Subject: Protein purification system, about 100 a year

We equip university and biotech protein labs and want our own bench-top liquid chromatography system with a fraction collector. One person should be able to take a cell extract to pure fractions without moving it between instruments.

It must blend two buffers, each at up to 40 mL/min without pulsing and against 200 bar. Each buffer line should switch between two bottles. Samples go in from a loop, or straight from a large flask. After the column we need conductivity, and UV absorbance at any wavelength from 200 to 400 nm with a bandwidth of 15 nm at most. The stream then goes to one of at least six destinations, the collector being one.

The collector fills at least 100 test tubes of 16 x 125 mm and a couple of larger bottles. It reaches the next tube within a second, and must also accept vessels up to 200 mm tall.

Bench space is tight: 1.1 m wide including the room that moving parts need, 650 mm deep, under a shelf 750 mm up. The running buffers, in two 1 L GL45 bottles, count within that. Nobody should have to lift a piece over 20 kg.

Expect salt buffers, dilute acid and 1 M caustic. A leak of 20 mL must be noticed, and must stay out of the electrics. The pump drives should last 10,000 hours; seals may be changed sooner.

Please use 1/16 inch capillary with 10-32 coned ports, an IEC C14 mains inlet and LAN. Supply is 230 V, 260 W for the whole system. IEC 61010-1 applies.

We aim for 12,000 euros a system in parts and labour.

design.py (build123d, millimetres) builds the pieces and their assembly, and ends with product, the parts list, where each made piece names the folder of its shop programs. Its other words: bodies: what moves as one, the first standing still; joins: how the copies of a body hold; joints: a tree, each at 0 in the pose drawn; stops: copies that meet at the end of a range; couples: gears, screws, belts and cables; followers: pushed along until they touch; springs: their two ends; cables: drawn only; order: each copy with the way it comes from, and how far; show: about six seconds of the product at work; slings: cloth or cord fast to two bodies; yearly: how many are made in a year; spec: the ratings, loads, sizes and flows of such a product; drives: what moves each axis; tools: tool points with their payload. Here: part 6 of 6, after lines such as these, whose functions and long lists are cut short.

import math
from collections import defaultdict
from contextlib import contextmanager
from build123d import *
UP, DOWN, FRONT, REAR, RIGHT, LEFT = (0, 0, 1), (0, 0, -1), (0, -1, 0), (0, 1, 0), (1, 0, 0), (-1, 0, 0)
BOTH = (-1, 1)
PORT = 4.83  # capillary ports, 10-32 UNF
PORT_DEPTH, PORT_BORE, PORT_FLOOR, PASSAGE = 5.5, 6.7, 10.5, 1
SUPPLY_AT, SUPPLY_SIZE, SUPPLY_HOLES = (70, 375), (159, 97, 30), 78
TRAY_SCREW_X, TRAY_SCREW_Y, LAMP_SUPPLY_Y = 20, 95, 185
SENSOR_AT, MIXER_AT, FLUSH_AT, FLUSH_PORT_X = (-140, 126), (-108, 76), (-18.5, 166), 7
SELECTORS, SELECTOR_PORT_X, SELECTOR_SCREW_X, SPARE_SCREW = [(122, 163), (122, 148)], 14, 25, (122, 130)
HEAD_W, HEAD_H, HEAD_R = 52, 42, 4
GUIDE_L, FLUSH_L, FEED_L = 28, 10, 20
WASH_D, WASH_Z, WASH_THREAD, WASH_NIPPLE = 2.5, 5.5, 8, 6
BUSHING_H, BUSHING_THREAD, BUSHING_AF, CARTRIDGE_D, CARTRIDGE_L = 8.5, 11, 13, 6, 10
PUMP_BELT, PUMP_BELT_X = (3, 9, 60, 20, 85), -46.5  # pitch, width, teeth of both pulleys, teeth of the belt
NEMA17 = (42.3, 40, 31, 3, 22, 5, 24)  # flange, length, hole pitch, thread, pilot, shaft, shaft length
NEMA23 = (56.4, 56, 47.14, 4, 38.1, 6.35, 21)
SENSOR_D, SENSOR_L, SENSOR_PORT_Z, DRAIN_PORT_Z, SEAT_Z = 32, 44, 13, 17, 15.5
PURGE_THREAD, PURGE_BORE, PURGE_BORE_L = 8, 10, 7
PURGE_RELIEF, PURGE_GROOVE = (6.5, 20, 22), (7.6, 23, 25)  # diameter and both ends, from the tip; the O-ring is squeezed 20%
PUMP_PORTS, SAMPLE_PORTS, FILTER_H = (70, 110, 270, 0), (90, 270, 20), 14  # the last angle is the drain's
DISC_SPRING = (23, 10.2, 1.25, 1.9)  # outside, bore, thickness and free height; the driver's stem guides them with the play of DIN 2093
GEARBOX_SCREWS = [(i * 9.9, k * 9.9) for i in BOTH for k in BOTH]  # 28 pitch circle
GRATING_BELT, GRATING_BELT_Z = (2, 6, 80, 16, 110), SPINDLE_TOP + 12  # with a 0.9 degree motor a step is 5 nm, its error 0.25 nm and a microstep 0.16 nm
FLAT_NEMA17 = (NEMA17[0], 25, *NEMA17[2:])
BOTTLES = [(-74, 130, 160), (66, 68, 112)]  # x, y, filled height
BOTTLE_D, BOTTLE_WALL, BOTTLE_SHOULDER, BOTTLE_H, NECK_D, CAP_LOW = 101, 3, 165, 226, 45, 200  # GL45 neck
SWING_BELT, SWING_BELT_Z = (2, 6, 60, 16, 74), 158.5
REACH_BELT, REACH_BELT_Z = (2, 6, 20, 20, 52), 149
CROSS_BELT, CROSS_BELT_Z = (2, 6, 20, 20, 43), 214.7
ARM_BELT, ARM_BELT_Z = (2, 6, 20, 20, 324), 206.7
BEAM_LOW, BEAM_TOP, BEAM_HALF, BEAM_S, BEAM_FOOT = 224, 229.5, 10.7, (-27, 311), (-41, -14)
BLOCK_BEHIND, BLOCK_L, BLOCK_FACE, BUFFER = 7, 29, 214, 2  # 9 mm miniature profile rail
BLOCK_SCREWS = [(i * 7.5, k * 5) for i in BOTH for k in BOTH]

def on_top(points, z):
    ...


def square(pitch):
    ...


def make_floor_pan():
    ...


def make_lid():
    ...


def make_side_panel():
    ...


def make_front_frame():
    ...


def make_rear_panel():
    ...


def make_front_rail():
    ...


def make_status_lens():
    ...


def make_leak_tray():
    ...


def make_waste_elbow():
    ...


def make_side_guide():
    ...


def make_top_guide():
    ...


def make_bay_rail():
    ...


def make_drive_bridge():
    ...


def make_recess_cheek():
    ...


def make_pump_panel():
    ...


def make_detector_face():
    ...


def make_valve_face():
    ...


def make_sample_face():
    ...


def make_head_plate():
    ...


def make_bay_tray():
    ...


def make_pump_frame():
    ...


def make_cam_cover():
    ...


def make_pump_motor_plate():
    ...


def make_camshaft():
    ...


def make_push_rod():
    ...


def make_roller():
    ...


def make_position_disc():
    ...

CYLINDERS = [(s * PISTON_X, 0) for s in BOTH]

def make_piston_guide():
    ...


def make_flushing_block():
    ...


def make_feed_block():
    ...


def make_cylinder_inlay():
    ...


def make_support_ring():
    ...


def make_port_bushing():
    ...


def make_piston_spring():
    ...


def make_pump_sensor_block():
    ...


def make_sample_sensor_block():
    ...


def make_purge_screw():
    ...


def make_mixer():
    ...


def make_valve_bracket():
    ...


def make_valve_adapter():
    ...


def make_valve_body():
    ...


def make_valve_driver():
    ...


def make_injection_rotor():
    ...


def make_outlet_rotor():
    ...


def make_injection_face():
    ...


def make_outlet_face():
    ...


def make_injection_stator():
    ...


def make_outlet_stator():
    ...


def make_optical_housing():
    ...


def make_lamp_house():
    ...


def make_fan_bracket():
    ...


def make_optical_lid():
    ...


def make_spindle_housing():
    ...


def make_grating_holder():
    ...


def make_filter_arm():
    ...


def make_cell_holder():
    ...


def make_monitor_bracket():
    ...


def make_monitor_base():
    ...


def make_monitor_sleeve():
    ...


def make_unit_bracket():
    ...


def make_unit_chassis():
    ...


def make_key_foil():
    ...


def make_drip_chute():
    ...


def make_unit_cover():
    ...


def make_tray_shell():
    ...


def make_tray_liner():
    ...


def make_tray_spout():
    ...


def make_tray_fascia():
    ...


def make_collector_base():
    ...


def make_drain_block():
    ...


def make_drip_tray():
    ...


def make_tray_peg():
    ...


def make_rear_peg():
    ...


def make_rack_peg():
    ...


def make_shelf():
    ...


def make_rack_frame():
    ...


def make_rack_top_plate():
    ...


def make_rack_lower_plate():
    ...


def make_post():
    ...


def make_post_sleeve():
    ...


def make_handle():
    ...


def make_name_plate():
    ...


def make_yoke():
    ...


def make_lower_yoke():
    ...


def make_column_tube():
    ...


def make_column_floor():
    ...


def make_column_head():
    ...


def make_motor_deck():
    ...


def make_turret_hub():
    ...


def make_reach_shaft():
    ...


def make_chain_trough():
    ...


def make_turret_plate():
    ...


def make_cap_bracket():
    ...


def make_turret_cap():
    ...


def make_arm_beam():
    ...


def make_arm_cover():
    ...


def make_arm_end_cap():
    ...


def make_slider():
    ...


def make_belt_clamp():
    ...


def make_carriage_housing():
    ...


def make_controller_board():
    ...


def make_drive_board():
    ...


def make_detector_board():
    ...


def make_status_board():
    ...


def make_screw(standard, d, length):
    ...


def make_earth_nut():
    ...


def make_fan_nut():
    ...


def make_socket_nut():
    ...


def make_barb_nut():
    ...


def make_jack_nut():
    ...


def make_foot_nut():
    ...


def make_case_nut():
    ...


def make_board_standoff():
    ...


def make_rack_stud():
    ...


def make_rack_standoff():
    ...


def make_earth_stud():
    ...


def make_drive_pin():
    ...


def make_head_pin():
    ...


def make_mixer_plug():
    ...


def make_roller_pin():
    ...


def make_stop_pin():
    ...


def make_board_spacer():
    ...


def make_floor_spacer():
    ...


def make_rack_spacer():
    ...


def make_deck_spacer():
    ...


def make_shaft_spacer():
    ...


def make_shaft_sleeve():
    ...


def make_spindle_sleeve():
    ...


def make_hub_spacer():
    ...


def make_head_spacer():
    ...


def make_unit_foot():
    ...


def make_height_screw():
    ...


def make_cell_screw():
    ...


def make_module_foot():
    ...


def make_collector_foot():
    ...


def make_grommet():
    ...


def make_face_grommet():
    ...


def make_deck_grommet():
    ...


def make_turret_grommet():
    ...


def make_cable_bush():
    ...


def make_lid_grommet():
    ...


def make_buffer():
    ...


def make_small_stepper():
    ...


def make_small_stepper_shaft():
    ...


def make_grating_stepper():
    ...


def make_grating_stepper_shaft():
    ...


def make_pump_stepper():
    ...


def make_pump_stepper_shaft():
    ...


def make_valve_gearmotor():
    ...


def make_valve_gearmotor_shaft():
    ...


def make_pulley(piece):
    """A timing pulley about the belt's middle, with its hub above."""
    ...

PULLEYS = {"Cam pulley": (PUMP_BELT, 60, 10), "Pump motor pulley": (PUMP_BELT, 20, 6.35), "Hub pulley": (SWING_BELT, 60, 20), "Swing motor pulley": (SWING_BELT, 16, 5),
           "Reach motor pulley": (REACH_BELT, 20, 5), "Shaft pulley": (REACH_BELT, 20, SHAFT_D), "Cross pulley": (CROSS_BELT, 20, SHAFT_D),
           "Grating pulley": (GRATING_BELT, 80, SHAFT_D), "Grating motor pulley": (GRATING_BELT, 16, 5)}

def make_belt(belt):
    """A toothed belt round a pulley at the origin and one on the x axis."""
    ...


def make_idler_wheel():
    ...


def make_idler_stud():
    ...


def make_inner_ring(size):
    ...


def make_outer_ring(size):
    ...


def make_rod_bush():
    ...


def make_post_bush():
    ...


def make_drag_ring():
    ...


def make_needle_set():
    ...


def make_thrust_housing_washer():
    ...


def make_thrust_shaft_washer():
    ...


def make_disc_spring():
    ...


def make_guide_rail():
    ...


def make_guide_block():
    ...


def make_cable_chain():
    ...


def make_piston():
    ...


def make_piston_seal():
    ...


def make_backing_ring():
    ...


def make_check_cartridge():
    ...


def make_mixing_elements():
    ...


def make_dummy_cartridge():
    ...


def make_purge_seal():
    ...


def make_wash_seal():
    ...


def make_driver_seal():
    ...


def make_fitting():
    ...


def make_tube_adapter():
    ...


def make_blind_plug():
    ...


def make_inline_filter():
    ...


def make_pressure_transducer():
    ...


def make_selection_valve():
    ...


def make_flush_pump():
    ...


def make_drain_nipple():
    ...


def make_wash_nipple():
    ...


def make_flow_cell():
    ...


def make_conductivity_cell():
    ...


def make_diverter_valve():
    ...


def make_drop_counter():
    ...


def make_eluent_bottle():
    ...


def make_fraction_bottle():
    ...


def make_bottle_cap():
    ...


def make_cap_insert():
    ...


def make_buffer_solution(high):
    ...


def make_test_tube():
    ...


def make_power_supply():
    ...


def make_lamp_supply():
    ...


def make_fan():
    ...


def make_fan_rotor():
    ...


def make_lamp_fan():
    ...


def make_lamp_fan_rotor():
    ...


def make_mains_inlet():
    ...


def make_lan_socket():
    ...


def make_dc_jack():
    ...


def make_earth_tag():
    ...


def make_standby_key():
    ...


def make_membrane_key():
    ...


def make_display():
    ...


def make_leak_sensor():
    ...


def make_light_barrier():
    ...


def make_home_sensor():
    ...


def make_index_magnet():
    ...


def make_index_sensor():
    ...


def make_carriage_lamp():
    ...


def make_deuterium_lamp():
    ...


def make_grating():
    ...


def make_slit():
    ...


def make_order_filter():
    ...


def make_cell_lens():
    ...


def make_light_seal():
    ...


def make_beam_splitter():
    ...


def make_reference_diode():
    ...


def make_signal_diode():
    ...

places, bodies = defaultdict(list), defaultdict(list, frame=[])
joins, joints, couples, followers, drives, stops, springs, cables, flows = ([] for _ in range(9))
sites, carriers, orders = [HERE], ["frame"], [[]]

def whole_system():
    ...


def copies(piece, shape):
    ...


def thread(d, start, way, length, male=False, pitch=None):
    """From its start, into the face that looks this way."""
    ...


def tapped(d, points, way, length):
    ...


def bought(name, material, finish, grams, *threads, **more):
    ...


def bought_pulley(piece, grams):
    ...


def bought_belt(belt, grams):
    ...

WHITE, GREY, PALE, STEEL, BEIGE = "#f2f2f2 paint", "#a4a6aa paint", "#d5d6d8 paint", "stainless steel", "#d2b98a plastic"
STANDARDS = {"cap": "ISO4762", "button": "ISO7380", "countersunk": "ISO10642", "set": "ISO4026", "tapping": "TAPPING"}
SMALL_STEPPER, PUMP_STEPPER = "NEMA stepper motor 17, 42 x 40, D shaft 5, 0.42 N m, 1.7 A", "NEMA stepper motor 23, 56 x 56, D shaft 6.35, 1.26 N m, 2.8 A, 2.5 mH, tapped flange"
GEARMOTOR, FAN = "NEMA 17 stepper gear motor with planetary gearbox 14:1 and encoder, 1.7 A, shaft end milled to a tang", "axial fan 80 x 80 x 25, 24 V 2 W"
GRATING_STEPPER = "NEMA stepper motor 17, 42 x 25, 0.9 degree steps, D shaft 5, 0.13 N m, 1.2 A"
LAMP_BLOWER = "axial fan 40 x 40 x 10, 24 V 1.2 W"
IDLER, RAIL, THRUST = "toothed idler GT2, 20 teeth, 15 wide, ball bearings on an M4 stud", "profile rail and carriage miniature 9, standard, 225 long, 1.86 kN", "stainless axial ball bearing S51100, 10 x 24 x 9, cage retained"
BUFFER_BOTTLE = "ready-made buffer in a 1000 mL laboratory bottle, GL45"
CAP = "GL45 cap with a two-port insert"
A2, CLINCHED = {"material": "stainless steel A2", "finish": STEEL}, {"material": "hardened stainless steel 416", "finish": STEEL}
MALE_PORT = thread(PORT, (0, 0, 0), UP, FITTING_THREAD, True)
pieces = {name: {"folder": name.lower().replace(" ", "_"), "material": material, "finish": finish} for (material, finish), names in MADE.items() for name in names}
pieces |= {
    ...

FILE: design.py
    "Deck grommet": bought("slit rubber grommet for a 12 hole in 4 plate, bore 9.5", "rubber", "black rubber", 0.5),
    "Turret grommet": bought("slit rubber grommet for a 12 hole in 5 plate, bore 9.5", "rubber", "black rubber", 0.5),
    "Cable chain": bought("micro cable chain 15 x 8, pitch 10, bend radius 10, one way, 23 links that open, with side-mounting end brackets", "PA6", "black plastic", 14, flexible=True),
    "Cable bush": bought("slit rubber cable bush for a 5 hole, bore 3, 3 long", "rubber", "black rubber", 0.1),
    "Buffer": bought("self-adhesive rubber buffer 18 x 7 x 2", "rubber", "black rubber", 0.3),
    "Small stepper": bought(SMALL_STEPPER, "steel", "black paint", 270, *tapped(3, on_top(square(NEMA17[2]), 0), UP, 5.5)),
    "Small stepper shaft": bought(SMALL_STEPPER, "stainless steel", "ground steel", 10),
    "Grating stepper": bought(GRATING_STEPPER, "steel", "black paint", 150, *tapped(3, on_top(square(FLAT_NEMA17[2]), 0), UP, 5.5)),
    "Grating stepper shaft": bought(GRATING_STEPPER, "stainless steel", "ground steel", 7),
    "Pump stepper": bought(PUMP_STEPPER, "steel", "black paint", 680, *tapped(4, on_top(square(NEMA23[2]), 0), UP, 7)),
    "Pump stepper shaft": bought(PUMP_STEPPER, "stainless steel", "ground steel", 20),
    "Valve gearmotor": bought(GEARMOTOR, "steel", "black paint", 520, *tapped(3, on_top(GEARBOX_SCREWS, 0), UP, 7)),
    "Valve gearmotor shaft": bought(GEARMOTOR, "stainless steel", "ground steel", 10),
    **{piece: bought_pulley(piece, grams) for piece, grams in zip(PULLEYS, (85, 13, 30, 4, 4, 5, 5, 52, 4))},
    "Pump belt": bought_belt(PUMP_BELT, 6),
    "Swing belt": bought_belt(SWING_BELT, 1.2),
    "Reach belt": bought_belt(REACH_BELT, 0.8),
    "Cross belt": bought_belt(CROSS_BELT, 0.7),
    "Grating belt": bought_belt(GRATING_BELT, 1.8),
    "Arm belt": bought_belt(ARM_BELT, 5),
    "Idler stud": bought(IDLER, "stainless steel", "ground steel", 6, thread(4, (0, 0, BEAM_LOW), UP, 8)),
    "Idler wheel": bought(IDLER, "aluminium", "aluminium", 5),
    "Guide rail": bought(RAIL, "bearing steel", "ground steel", 86),
    "Guide block": bought(RAIL, "bearing steel", "ground steel", 16, *tapped(3, on_top(BLOCK_SCREWS, BLOCK_FACE), DOWN, 3.3)),
    "Rod bush": bought("wrapped PTFE-lined plain bush 16 x 18 x 15", "bronze", "bronze", 6),
    "Post bush": bought("polymer plain bush 10 x 12 x 10", "PA6", "#3a3a3c plastic", 0.5),
    "Needle set": bought("full set of 15 needle rollers DIN 5402, 1.5 x 7.8, in grease, 4.9 kN", "bearing steel", "ground steel", 1.6),
    "Thrust housing washer": bought(THRUST, "bearing steel", "ground steel", 7),
    "Thrust shaft washer": bought(THRUST, "bearing steel", "ground steel", 12),
    "Disc spring": bought("stainless disc spring to DIN 2093, {} x {} x {}, free height {}, 1900 N".format(*DISC_SPRING), "stainless spring steel 17-7 PH", STEEL, 3.2),
    "Piston": bought("zirconia pump piston 6.35 mm in a steel holder", "ceramic", "white plastic", 12),
    "Piston seal": bought("spring-energised PTFE piston seal 6.35 x 10 x 3", "PTFE", "#d9b23c plastic", 0.2, flexible=True),
    "Backing ring": bought("sapphire backing ring 6.4 x 10 x 2", "sapphire", "clear", 0.4),
    "Check cartridge": bought("ruby ball check valve cartridge 6 x 10", "PEEK", BEIGE, 0.5),
    "Dummy cartridge": bought("open dummy cartridge 6 x 10", "PEEK", BEIGE, 0.4),
    "Mixing elements": bought("static mixer insert 3 mm, six helical elements", "PTFE", "white plastic", 0.1),
    "Fitting": bought("PEEK finger-tight fitting 10-32", "PEEK", BEIGE, 0.6, MALE_PORT),
    "Black fitting": bought("PEEK finger-tight fitting 10-32, black", "PEEK", "black plastic", 0.6, MALE_PORT),
    "Tube adapter": bought("PEEK adapter from 10-32 to 1/8 inch tube", "PEEK", BEIGE, 0.6, MALE_PORT),
    "Wash nipple": bought("hose nipple M4, 3 mm, with sealing collar", "PP", "black plastic", 0.2, thread(4, (0, 0, 0), UP, WASH_THREAD, True)),
    "Blind plug": bought("PEEK blind plug 10-32", "PEEK", "black plastic", 1, MALE_PORT),
    "Inline filter": bought("PEEK inline filter 10-32, 10 um", "PEEK", "black plastic", 2, MALE_PORT, thread(PORT, (0, 0, FILTER_H), UP, PORT_DEPTH)),
    "Pressure transducer": bought("miniature pressure transducer 0 to 400 bar, 10-32 with sealing cone, 5 V", "stainless steel", STEEL, 20, MALE_PORT),
    "Selection valve": bought("two-way solvent selection solenoid valve 24 V 3 W", "PEEK", BEIGE, 55, *tapped(PORT, [(k * SELECTOR_PORT_X, 0, 12) for k in (-1, 0, 1)], UP, PORT_DEPTH)),
    "Flush pump": bought("micro diaphragm pump 24 V 2 W for the seal wash", "PPS", "grey plastic", 30, *[thread(5, (s * FLUSH_PORT_X, 0, 0), DOWN, 5, True) for s in BOTH]),
    "Drain nipple": bought("hose nipple M6, 7 mm", "stainless steel", STEEL, 4, thread(6, (0, 0, 0), UP, 6, True)),
    "Flow cell": bought("UV flow cell, 3 mm path, 2 uL, 10-32 ports", "PEEK", "black plastic", 25),
    "Conductivity cell": bought("conductivity electrode pair with transmitter, 5 V", "PEEK", BEIGE, 25),
    "Diverter valve": bought("three-way PEEK diverter solenoid valve 24 V 2 W, 2 bar, with drop former", "PEEK", BEIGE, 30),
    "Drop counter": bought("optical drop counter, 5 V", "ABS", "#10141f plastic", 6),
    "Eluent bottle": bought(BUFFER_BOTTLE, "glass", "clear", 520, thread(NECK_D, (0, 0, BOTTLE_H), UP, 20, True, 4)),
    "Bottle cap": bought(CAP, "PP", "#3f55cf plastic", 16, thread(NECK_D, (0, 0, BOTTLE_H), UP, 20, False, 4)),
    "Cap insert": bought(CAP, "PP", "#cfcbc0 plastic", 8),
    "Buffer A": bought(BUFFER_BOTTLE, "water", "#cfe2f7 plastic", 1100),
    "Buffer B": bought(BUFFER_BOTTLE, "water", "#cfe2f7 plastic", 770),
    "Fraction bottle": bought("wide-neck bottle 180 mL", "glass", "clear", 70),
    "Test tube": bought("test tube 16 x 125", "glass", "clear", 10),
    "Power supply": bought("enclosed power supply 24 V 150 W, 6.5 A, 159 x 97 x 30", "aluminium", "aluminium", 480, *tapped(3, [(s * SUPPLY_HOLES / 2, 0, 0) for s in BOTH], DOWN, 5.5)),
    "Lamp supply": bought("deuterium lamp supply module, 24 V in, 30 W", "aluminium", "aluminium", 180, *tapped(3, [(s * TRAY_SCREW_X, 0, 0) for s in BOTH], DOWN, 7.5)),
    "Fan": bought(FAN, "PBT", "black plastic", 60),
    "Fan rotor": bought(FAN, "PBT", "black plastic", 25),
    "Lamp fan": bought(LAMP_BLOWER, "PBT", "black plastic", 10),
    "Lamp fan rotor": bought(LAMP_BLOWER, "PBT", "black plastic", 5),
    "Mains inlet": bought("IEC appliance inlet with switch and T 2 A fuse, C14, 10 A 250 V, screwed", "PA6", "black plastic", 30),
    "LAN socket": bought("RJ45 panel socket with flange and transformers", "PBT", "black plastic", 8),
    "Earth tag": bought("ring terminal M4, 1.5 mm2", "copper", "tin", 1),
    "Standby key": bought("piezo key 22 x 4, no moving parts", "PC", "#dcdcdc plastic", 1),
    "Membrane key": bought("self-adhesive membrane key 11 x 6.5", "PET", "#35508f plastic", 0.1),
    "Display": bought("OLED display module 128 x 64, 5 V", "glass", "#16201f plastic", 6),
    "Leak sensor": bought("thermistor leak sensor, 5 V", "epoxy", "black plastic", 1),
    "Light barrier": bought("slotted light barrier 3 mm, 5 V", "PC", "black plastic", 1),
    "Home sensor": bought("reflective optical sensor, 5 V", "PC", "black plastic", 0.5),
    "Index sensor": bought("Hall switch in a smooth 4 x 22 barrel, 5 V", "stainless steel", STEEL, 2),
    "Index magnet": bought("disc magnet NdFeB 2 x 1.5", "NdFeB", "chrome", 0.04),
    "Carriage lamp": bought("indicator LED 3 mm with resistor, 24 V", "epoxy", "#2d5a2a plastic", 0.2),
    "Deuterium lamp": bought("pre-aligned deuterium lamp 30 W with flange", "quartz", "clear", 45),
    "Grating": bought("concave holographic grating 20 x 20 x 5, 1200 lines a mm", "glass", "chrome", 5),
    "Slit": bought("mounted air slit 1 x 3, blackened, 9.5 disc", "stainless steel", "blackened steel", 0.3),
    "Order filter": bought("long-pass filter glass, 280 nm, 10 x 14 x 1", "glass", "clear", 0.4),
    "Cell lens": bought("biconvex fused silica lens 10, focal length 15", "quartz", "clear", 0.5),
    "Light seal": bought("black silicone tube 6 x 9.5, cut to 6.5", "silicone", "black rubber", 0.3),
    "Beam splitter": bought("quartz beam splitter on its mount", "quartz", "clear", 3),
    "Reference diode": bought("UV photodiode with amplifier on its mount, 5 V", "aluminium", "black plastic", 4),
    "Signal diode": bought("UV photodiode with amplifier, TO-5, 5 V", "steel", "chrome", 1),
}
pieces["Port bushing"]["threads"] = [thread(10, (0, 0, -2), UP, BUSHING_THREAD - 2, True), thread(PORT, (0, 0, BUSHING_H), UP, PORT_DEPTH)]
pieces["Feed block"]["threads"] = [thread(10, (x, s * HEAD_H / 2, FEED_L / 2), (0, s, 0), BUSHING_THREAD + 1) for x, _ in CYLINDERS for s in BOTH]
pieces["Purge screw"]["threads"] = [thread(PURGE_THREAD, (0, 0, PURGE_RELIEF[1]), UP, 2 * PURGE_THREAD, True)]
for piece in ("Pump sensor block", "Sample sensor block"):
    pieces[piece]["threads"] = tapped(PURGE_THREAD, [(0, 0, SENSOR_L - PURGE_BORE_L)], UP, SENSOR_L - PURGE_BORE_L - SEAT_Z - 2.5)

nozzle = whole_system()
for piece in places:  # set screws, and the screws of motors, cams and the arm, go in with threadlocker
    if piece.startswith("Screw "):
        _, kind, size = piece.split()
        pieces[piece] = {"bought": f"{STANDARDS[kind]} {size}", **A2}

if __name__ == "__main__":
    assembly = Compound(children=[
        *copies("Floor pan", make_floor_pan()),  # Floor pan
        *copies("Foot nut", make_foot_nut()),  # Foot nut
        *copies("Module foot", make_module_foot()),  # Module foot
        *copies("Earth stud", make_earth_stud()),  # Earth stud
        *copies("Earth tag", make_earth_tag()),  # Earth tag
        *copies("Earth nut", make_earth_nut()),  # Earth nut
        *copies("Board standoff", make_board_standoff()),  # Board standoff
        *copies("Controller board", make_controller_board()),  # Controller board
        *copies("Drive board", make_drive_board()),  # Drive board
        *copies("Power supply", make_power_supply()),  # Power supply
        *copies("Rear panel", make_rear_panel()),  # Rear panel
        *copies("Case nut", make_case_nut()),  # Case nut
        *copies("Fan", make_fan()),  # Fan
        *copies("Fan rotor", make_fan_rotor()),  # Fan rotor
        *copies("Fan nut", make_fan_nut()),  # Fan nut
        *copies("Mains inlet", make_mains_inlet()),  # Mains inlet
        *copies("LAN socket", make_lan_socket()),  # LAN socket
        *copies("Grommet", make_grommet()),  # Grommet
        *copies("Front frame", make_front_frame()),  # Front frame
        *copies("Pump panel", make_pump_panel()),  # Pump panel
        *copies("Recess cheek", make_recess_cheek()),  # Recess cheek
        *copies("Flush pump", make_flush_pump()),  # Flush pump
        *copies("Barb nut", make_barb_nut()),  # Barb nut
        *copies("Pump frame", make_pump_frame()),  # Pump frame
        *copies("Rod bush", make_rod_bush()),  # Rod bush
        *copies("Camshaft", make_camshaft()),  # Camshaft
        *copies("Outer ring 6000", make_outer_ring("6000")),  # Outer ring 6000
        *copies("Inner ring 6000", make_inner_ring("6000")),  # Inner ring 6000
        *copies("Pump motor plate", make_pump_motor_plate()),  # Pump motor plate
        *copies("Pump stepper", make_pump_stepper()),  # Pump stepper
        *copies("Pump stepper shaft", make_pump_stepper_shaft()),  # Pump stepper shaft
        *copies("Pump motor pulley", make_pulley("Pump motor pulley")),  # Pump motor pulley
        *copies("Cam pulley", make_pulley("Cam pulley")),  # Cam pulley
        *copies("Pump belt", make_belt(PUMP_BELT)),  # Pump belt
        *copies("Position disc", make_position_disc()),  # Position disc
        *copies("Light barrier", make_light_barrier()),  # Light barrier
        *copies("Push rod", make_push_rod()),  # Push rod
        *copies("Roller", make_roller()),  # Roller
        *copies("Needle set", make_needle_set()),  # Needle set
        *copies("Roller pin", make_roller_pin()),  # Roller pin
        *copies("Cam cover", make_cam_cover()),  # Cam cover
        *copies("Drive bridge", make_drive_bridge()),  # Drive bridge
        *copies("Pump sensor block", make_pump_sensor_block()),  # Pump sensor block
        *copies("Purge screw", make_purge_screw()),  # Purge screw
        *copies("Purge seal", make_purge_seal()),  # Purge seal
        *copies("Fitting", make_fitting()),  # Fitting
        *copies("Inline filter", make_inline_filter()),  # Inline filter
        *copies("Pressure transducer", make_pressure_transducer()),  # Pressure transducer
        *copies("Mixer", make_mixer()),  # Mixer
        *copies("Mixing elements", make_mixing_elements()),  # Mixing elements
        *copies("Mixer plug", make_mixer_plug()),  # Mixer plug
        *copies("Black fitting", make_fitting()),  # Black fitting
        *copies("Selection valve", make_selection_valve()),  # Selection valve
        *copies("Blind plug", make_blind_plug()),  # Blind plug
        *copies("Tube adapter", make_tube_adapter()),  # Tube adapter
        *copies("Feed block", make_feed_block()),  # Feed block
        *copies("Head pin", make_head_pin()),  # Head pin
        *copies("Cylinder inlay", make_cylinder_inlay()),  # Cylinder inlay
        *copies("Piston seal", make_piston_seal()),  # Piston seal
        *copies("Check cartridge", make_check_cartridge()),  # Check cartridge
        *copies("Dummy cartridge", make_dummy_cartridge()),  # Dummy cartridge
        *copies("Port bushing", make_port_bushing()),  # Port bushing
        *copies("Backing ring", make_backing_ring()),  # Backing ring
        *copies("Support ring", make_support_ring()),  # Support ring
        *copies("Wash seal", make_wash_seal()),  # Wash seal
        *copies("Flushing block", make_flushing_block()),  # Flushing block
        *copies("Wash nipple", make_wash_nipple()),  # Wash nipple
        *copies("Piston guide", make_piston_guide()),  # Piston guide
        *copies("Piston spring", make_piston_spring()),  # Piston spring
        *copies("Piston", make_piston()),  # Piston
        *copies("Side panel", make_side_panel()),  # Side panel
        *copies("Side guide", make_side_guide()),  # Side guide
        *copies("Lid", make_lid()),  # Lid
        *copies("Leak tray", make_leak_tray()),  # Leak tray
        *copies("Leak sensor", make_leak_sensor()),  # Leak sensor
        *copies("Waste elbow", make_waste_elbow()),  # Waste elbow
        *copies("Front rail", make_front_rail()),  # Front rail
        *copies("Dark lens", make_status_lens()),  # Dark lens
        *copies("Lit lens", make_status_lens()),  # Lit lens
        *copies("Standby key", make_standby_key()),  # Standby key
        *copies("Status board", make_status_board()),  # Status board
        *copies("Top guide", make_top_guide()),  # Top guide
        *copies("Unit bracket", make_unit_bracket()),  # Unit bracket
        *copies("Unit chassis", make_unit_chassis()),  # Unit chassis
        *copies("Board spacer", make_board_spacer()),  # Board spacer
        *copies("Valve gearmotor", make_valve_gearmotor()),  # Valve gearmotor
        *copies("Valve gearmotor shaft", make_valve_gearmotor_shaft()),  # Valve gearmotor shaft
        *copies("Valve adapter", make_valve_adapter()),  # Valve adapter
        *copies("Index sensor", make_index_sensor()),  # Index sensor
        *copies("Valve body", make_valve_body()),  # Valve body
        *copies("Stator pin", make_drive_pin()),  # Stator pin
        *copies("Disc spring", make_disc_spring()),  # Disc spring
        *copies("Thrust housing washer", make_thrust_housing_washer()),  # Thrust housing washer
        *copies("Thrust shaft washer", make_thrust_shaft_washer()),  # Thrust shaft washer
        *copies("Valve driver", make_valve_driver()),  # Valve driver
        *copies("Drive pin", make_drive_pin()),  # Drive pin
        *copies("Index magnet", make_index_magnet()),  # Index magnet
        *copies("Driver seal", make_driver_seal()),  # Driver seal
        *copies("Outlet rotor", make_outlet_rotor()),  # Outlet rotor
        *copies("Outlet face", make_outlet_face()),  # Outlet face
        *copies("Outlet stator", make_outlet_stator()),  # Outlet stator
        *copies("Display", make_display()),  # Display
        *copies("Key foil", make_key_foil()),  # Key foil
        *copies("Membrane key", make_membrane_key()),  # Membrane key
        *copies("DC jack", make_dc_jack()),  # DC jack
        *copies("Jack nut", make_jack_nut()),  # Jack nut
        *copies("Unit foot", make_unit_foot()),  # Unit foot
        *copies("Unit cover", make_unit_cover()),  # Unit cover
        *copies("Drip chute", make_drip_chute()),  # Drip chute
        *copies("Bay rail", make_bay_rail()),  # Bay rail
        *copies("Detector face", make_detector_face()),  # Detector face
        *copies("Bay tray", make_bay_tray()),  # Bay tray
        *copies("Optical housing", make_optical_housing()),  # Optical housing
        *copies("Slit", make_slit()),  # Slit
        *copies("Light seal", make_light_seal()),  # Light seal
        *copies("Cell lens", make_cell_lens()),  # Cell lens
        *copies("Beam splitter", make_beam_splitter()),  # Beam splitter
        *copies("Reference diode", make_reference_diode()),  # Reference diode
        *copies("Optical lid", make_optical_lid()),  # Optical lid
        *copies("Lid grommet", make_lid_grommet()),  # Lid grommet
        *copies("Small stepper", make_small_stepper()),  # Small stepper
        *copies("Small stepper shaft", make_small_stepper_shaft()),  # Small stepper shaft
        *copies("Grating holder", make_grating_holder()),  # Grating holder
        *copies("Grating", make_grating()),  # Grating
        *copies("Spindle housing", make_spindle_housing()),  # Spindle housing
        *copies("Spindle sleeve", make_spindle_sleeve()),  # Spindle sleeve
        *copies("Filter arm", make_filter_arm()),  # Filter arm
        *copies("Order filter", make_order_filter()),  # Order filter
        *copies("Grating stepper", make_grating_stepper()),  # Grating stepper
        *copies("Grating stepper shaft", make_grating_stepper_shaft()),  # Grating stepper shaft
        *copies("Grating pulley", make_pulley("Grating pulley")),  # Grating pulley
        *copies("Grating motor pulley", make_pulley("Grating motor pulley")),  # Grating motor pulley
        *copies("Grating belt", make_belt(GRATING_BELT)),  # Grating belt

        *copies("Floor spacer", make_floor_spacer()),  # Floor spacer
        *copies("Detector board", make_detector_board()),  # Detector board
        *copies("Lamp house", make_lamp_house()),  # Lamp house
        *copies("Deuterium lamp", make_deuterium_lamp()),  # Deuterium lamp
        *copies("Fan bracket", make_fan_bracket()),  # Fan bracket
        *copies("Lamp fan", make_lamp_fan()),  # Lamp fan
        *copies("Lamp fan rotor", make_lamp_fan_rotor()),  # Lamp fan rotor
        *copies("Socket nut", make_socket_nut()),  # Socket nut
        *copies("Lamp supply", make_lamp_supply()),  # Lamp supply
        *copies("Face grommet", make_face_grommet()),  # Face grommet
        *copies("Cell holder", make_cell_holder()),  # Cell holder
        *copies("Signal diode", make_signal_diode()),  # Signal diode
        *copies("Flow cell", make_flow_cell()),  # Flow cell
        *copies("Cell screw", make_cell_screw()),  # Cell screw
        *copies("Valve face", make_valve_face()),  # Valve face
        *copies("Valve bracket", make_valve_bracket()),  # Valve bracket
        *copies("Injection rotor", make_injection_rotor()),  # Injection rotor
        *copies("Injection face", make_injection_face()),  # Injection face
        *copies("Injection stator", make_injection_stator()),  # Injection stator
        *copies("Sample face", make_sample_face()),  # Sample face
        *copies("Head plate", make_head_plate()),  # Head plate
        *copies("Head spacer", make_head_spacer()),  # Head spacer
        *copies("Sample sensor block", make_sample_sensor_block()),  # Sample sensor block
        *copies("Monitor bracket", make_monitor_bracket()),  # Monitor bracket
        *copies("Monitor base", make_monitor_base()),  # Monitor base
        *copies("Conductivity cell", make_conductivity_cell()),  # Conductivity cell
        *copies("Monitor sleeve", make_monitor_sleeve()),  # Monitor sleeve
        *copies("Cable bush", make_cable_bush()),  # Cable bush
        *copies("Tray shell", make_tray_shell()),  # Tray shell
        *copies("Tray spout", make_tray_spout()),  # Tray spout
        *copies("Tray fascia", make_tray_fascia()),  # Tray fascia
        *copies("Tray liner", make_tray_liner()),  # Tray liner
        *copies("Eluent bottle", make_eluent_bottle()),  # Eluent bottle
        *copies("Buffer A", make_buffer_solution(BOTTLES[0][2])),  # Buffer A
        *copies("Bottle cap", make_bottle_cap()),  # Bottle cap
        *copies("Cap insert", make_cap_insert()),  # Cap insert
        *copies("Buffer B", make_buffer_solution(BOTTLES[1][2])),  # Buffer B
        *copies("Collector base", make_collector_base()),  # Collector base
        *copies("Collector foot", make_collector_foot()),  # Collector foot
        *copies("Drain block", make_drain_block()),  # Drain block
        *copies("Drain nipple", make_drain_nipple()),  # Drain nipple
        *copies("Post", make_post()),  # Post
        *copies("Post sleeve", make_post_sleeve()),  # Post sleeve
        *copies("Drip tray", make_drip_tray()),  # Drip tray
        *copies("Tray peg", make_tray_peg()),  # Tray peg
        *copies("Rear peg", make_rear_peg()),  # Rear peg
        *copies("Rack peg", make_rack_peg()),  # Rack peg
        *copies("Shelf", make_shelf()),  # Shelf
        *copies("Shelf stud", make_rack_stud()),  # Shelf stud
        *copies("Fraction bottle", make_fraction_bottle()),  # Fraction bottle
        *copies("Rack frame", make_rack_frame()),  # Rack frame
        *copies("Rack stud", make_rack_stud()),  # Rack stud
        *copies("Rack standoff", make_rack_standoff()),  # Rack standoff
        *copies("Rack lower plate", make_rack_lower_plate()),  # Rack lower plate
        *copies("Rack spacer", make_rack_spacer()),  # Rack spacer
        *copies("Rack top plate", make_rack_top_plate()),  # Rack top plate
        *copies("Test tube", make_test_tube()),  # Test tube
        *copies("Column head", make_column_head()),  # Column head
        *copies("Outer ring 6804", make_outer_ring("6804")),  # Outer ring 6804
        *copies("Inner ring 6804", make_inner_ring("6804")),  # Inner ring 6804
        *copies("Hub spacer", make_hub_spacer()),  # Hub spacer
        *copies("Stop pin", make_stop_pin()),  # Stop pin
        *copies("Home sensor", make_home_sensor()),  # Home sensor
        *copies("Turret hub", make_turret_hub()),  # Turret hub
        *copies("Outer ring 688", make_outer_ring("688")),  # Outer ring 688
        *copies("Inner ring 688", make_inner_ring("688")),  # Inner ring 688
        *copies("Shaft sleeve", make_shaft_sleeve()),  # Shaft sleeve
        *copies("Hub pulley", make_pulley("Hub pulley")),  # Hub pulley
        *copies("Reach shaft", make_reach_shaft()),  # Reach shaft
        *copies("Shaft pulley", make_pulley("Shaft pulley")),  # Shaft pulley
        *copies("Shaft spacer", make_shaft_spacer()),  # Shaft spacer
        *copies("Cross pulley", make_pulley("Cross pulley")),  # Cross pulley
        *copies("Swing belt", make_belt(SWING_BELT)),  # Swing belt
        *copies("Reach belt", make_belt(REACH_BELT)),  # Reach belt
        *copies("Deck spacer", make_deck_spacer()),  # Deck spacer
        *copies("Motor deck", make_motor_deck()),  # Motor deck
        *copies("Deck grommet", make_deck_grommet()),  # Deck grommet
        *copies("Swing motor pulley", make_pulley("Swing motor pulley")),  # Swing motor pulley
        *copies("Reach motor pulley", make_pulley("Reach motor pulley")),  # Reach motor pulley
        *copies("Column tube", make_column_tube()),  # Column tube
        *copies("Yoke", make_yoke()),  # Yoke
        *copies("Drag ring", make_drag_ring()),  # Drag ring
        *copies("Post bush", make_post_bush()),  # Post bush
        *copies("Column floor", make_column_floor()),  # Column floor
        *copies("Lower yoke", make_lower_yoke()),  # Lower yoke
        *copies("Turret plate", make_turret_plate()),  # Turret plate
        *copies("Turret grommet", make_turret_grommet()),  # Turret grommet
        *copies("Cap bracket", make_cap_bracket()),  # Cap bracket
        *copies("Arm beam", make_arm_beam()),  # Arm beam
        *copies("Guide rail", make_guide_rail()),  # Guide rail
        *copies("Guide block", make_guide_block()),  # Guide block
        *copies("Buffer", make_buffer()),  # Buffer
        *copies("Idler stud", make_idler_stud()),  # Idler stud
        *copies("Idler wheel", make_idler_wheel()),  # Idler wheel
        *copies("Cross belt", make_belt(CROSS_BELT)),  # Cross belt
        *copies("Slider", make_slider()),  # Slider
        *copies("Arm belt", make_belt(ARM_BELT)),  # Arm belt
        *copies("Belt clamp", make_belt_clamp()),  # Belt clamp
        *copies("Carriage housing", make_carriage_housing()),  # Carriage housing
        *copies("Diverter valve", make_diverter_valve()),  # Diverter valve
        *copies("Drop counter", make_drop_counter()),  # Drop counter
        *copies("Carriage lamp", make_carriage_lamp()),  # Carriage lamp
        *copies("Arm cover", make_arm_cover()),  # Arm cover
        *copies("Arm end cap", make_arm_end_cap()),  # Arm end cap
        *copies("Chain trough", make_chain_trough()),  # Chain trough
        *copies("Cable chain", make_cable_chain()),  # Cable chain
        *copies("Turret cap", make_turret_cap()),  # Turret cap
        *copies("Height screw", make_height_screw()),  # Height screw
        *copies("Handle", make_handle()),  # Handle
        *copies("Name plate", make_name_plate()),  # Name plate
        *copies("Screw button M3x6", make_screw("ISO7380", 3, 6)),  # Screw button M3x6
        *copies("Screw button M4x35", make_screw("ISO7380", 4, 35)),  # Screw button M4x35
        *copies("Screw button M3x8", make_screw("ISO7380", 3, 8)),  # Screw button M3x8
        *copies("Screw button M4x8", make_screw("ISO7380", 4, 8)),  # Screw button M4x8
        *copies("Screw button M4x10", make_screw("ISO7380", 4, 10)),  # Screw button M4x10
        *copies("Screw set M3x4", make_screw("ISO4026", 3, 4)),  # Screw set M3x4
        *copies("Screw button M4x6", make_screw("ISO7380", 4, 6)),  # Screw button M4x6
        *copies("Screw cap M3x8", make_screw("ISO4762", 3, 8)),  # Screw cap M3x8
        *copies("Screw set M3x6", make_screw("ISO4026", 3, 6)),  # Screw set M3x6
        *copies("Screw cap M3x40", make_screw("ISO4762", 3, 40)),  # Screw cap M3x40
        *copies("Screw cap M4x65", make_screw("ISO4762", 4, 65)),  # Screw cap M4x65
        *copies("Screw cap M3x12", make_screw("ISO4762", 3, 12)),  # Screw cap M3x12
        *copies("Screw tapping 2.9x9.5", make_screw("TAPPING", 2.9, 9.5)),  # Screw tapping 2.9x9.5
        *copies("Screw cap M3x20", make_screw("ISO4762", 3, 20)),  # Screw cap M3x20
        *copies("Screw cap M4x20", make_screw("ISO4762", 4, 20)),  # Screw cap M4x20
        *copies("Screw button M3x16", make_screw("ISO7380", 3, 16)),  # Screw button M3x16
        *copies("Screw cap M4x30", make_screw("ISO4762", 4, 30)),  # Screw cap M4x30
        *copies("Screw cap M3x6", make_screw("ISO4762", 3, 6)),  # Screw cap M3x6
        *copies("Screw button M4x20", make_screw("ISO7380", 4, 20)),  # Screw button M4x20
        *copies("Screw button M3x10", make_screw("ISO7380", 3, 10)),  # Screw button M3x10
        *copies("Screw cap M5x16", make_screw("ISO4762", 5, 16)),  # Screw cap M5x16
        *copies("Screw button M4x12", make_screw("ISO7380", 4, 12)),  # Screw button M4x12
        *copies("Screw cap M5x25", make_screw("ISO4762", 5, 25)),  # Screw cap M5x25
        *copies("Screw button M3x5", make_screw("ISO7380", 3, 5)),  # Screw button M3x5
        *copies("Screw tapping 2.9x19", make_screw("TAPPING", 2.9, 19)),  # Screw tapping 2.9x19
        *copies("Screw cap M3x10", make_screw("ISO4762", 3, 10)),  # Screw cap M3x10
        *copies("Screw countersunk M3x6", make_screw("ISO10642", 3, 6)),  # Screw countersunk M3x6
        *copies("Screw button M3x12", make_screw("ISO7380", 3, 12)),  # Screw button M3x12
        *copies("Screw tapping 2.9x6.5", make_screw("TAPPING", 2.9, 6.5)),  # Screw tapping 2.9x6.5
    ])

product = {
    "name": "Protein purification chromatograph with fraction collector",
    "yearly": 100,
    "pieces": pieces,
    "bodies": bodies,
    "joins": joins,
    "joints": joints,
    "stops": stops,
    "couples": couples,
    "followers": followers,
    "springs": springs,
    "slings": [["Cable chain-1", "swing", "reach"]],
    "drives": drives,
    "tools": [{"on": "Diverter valve-1", "at": nozzle, "payload_kg": 0.2}],
    # Rails: in each module, mains 230 V 0.7 A from the fused, switched inlet (the switch stops all its drives) to the supply, which gives 24 V 6.5 A
    #   to the controller board; the controller makes 5 V 0.5 A and 3.3 V, fuses its fan plug with 0.5 A, and feeds each drive board by a bus cable of its own with I2C
    #   and 24 V, fused with 3 A (a pump takes 2.5 A at most, the detector 1.9 A); each drive board makes 5 V 0.5 A with a switching regulator.
    #   The valve unit and the collector take 24 V 2.5 A at their jacks, from desk adapters that are left out
    #   Pan and rear panel have earth studs; lid, sides and front are bonded to them through their screws, whose seats are masked from the powder.
    # Controllers: LAN socket on "LAN", fan on "fan", status board or display on "panel", leak sensor on "leak", conductivity cell or keys on "probe".
    # Drive boards have a DRV8825 for motor 1 (2.2 A a phase, with its heat sink), a DRV8452 for motor 2 (4 A at the crest), three 24 V switches (2 A) and three sensor inputs:
    #   binary pump, one board a pump, on bus 1 and 3: motor 2, light barrier on sensor 1; A has the transducer on sensor 3 and the flush pump on output 1, B the selection valves on output 1 and 2
    #   detector: grating on motor 2, its index sensor on sensor 1 (the zero order's peak then gives the fine zero), lamp supply on output 1, lamp fan on output 2, whose 24 bit converter answers on sensor 2 and 3
    #   each valve: gear motor on motor 1, its encoder on sensor 1, its index sensor on sensor 2;  sample pump: motor 2, light barrier on sensor 1, transducer on sensor 2
    #   collector: swing and reach on motor 1 and 2, their home sensors on sensor 3 and 2; the carriage's cable takes output 2 to the diverter valve,
    #   output 3 to the lamp and sensor 1 to the drop counter.  No driven axis bears weight, so none has a brake.
    # The pumps' motors are wound for low inductance, to keep their torque at full speed on 24 V; their drivers hold them to 1.8 A rms a phase (2.5 A at the crest).
    # All units share the controller and drive boards; the plugs not named here stay free.
    # For each method the user lays the tubes from the bottles to the selection valves (in place of their plugs) and to the sample pump, from the wash bottle to the flush pump's free barb
    #   and from head A's free nipple through the sample pump's head back to that bottle,
    #   and the capillaries from the mixer through injection valve, column, UV cell, conductivity cell and outlet valve to the collector; these are left out
    # Leaks: the eluent tray's spout and the upper leak tray's stub drip into the funnel under them, which lets out over that module's leak tray and its sensor;
    #   the user pushes drain hose on the funnels' tails and on the waste elbow, and leads the last to a waste bottle; the hoses are left out
    #   The outlet valve's chute lets out over the pump's leak tray and its sensor
    "cables": cables,
    "order": orders[0],
    "show": [
        {"move": {"pump A": 360, "pump B": 360, "sample pump": 360, "injection valve": 60, "grating": -10, "swing": -8, "reach": 130}, "seconds": 1.4},
        {"move": {"pump A": 540, "pump B": 540, "swing": 4, "reach": 115, "outlet valve": 90}, "seconds": 0.8},
        {"move": {"pump A": 720, "pump B": 720, "swing": 20, "reach": 117, "outlet valve": 180}, "seconds": 0.8},
        {"move": {"pump A": 900, "pump B": 900, "swing": 46, "reach": 138}, "seconds": 1},
        {"move": {"pump A": 1080, "pump B": 1080, "swing": -35, "reach": -14, "injection valve": 0}, "seconds": 1.3},
        {"move": {"pump A": 1440, "pump B": 1440, "swing": 0, "reach": 0, "grating": 0, "outlet valve": 0}, "seconds": 0.9},
    ],
    # An estimate: 44.8 kg dry from the masses of the modules, and 4.3 kg of glass and buffer
    "spec": {"grams": 49100, "volts": 230, "watts": 260, "flows": flows, "loads": [{"in": "Cylinder inlay-1", "bar": 200}]},
}
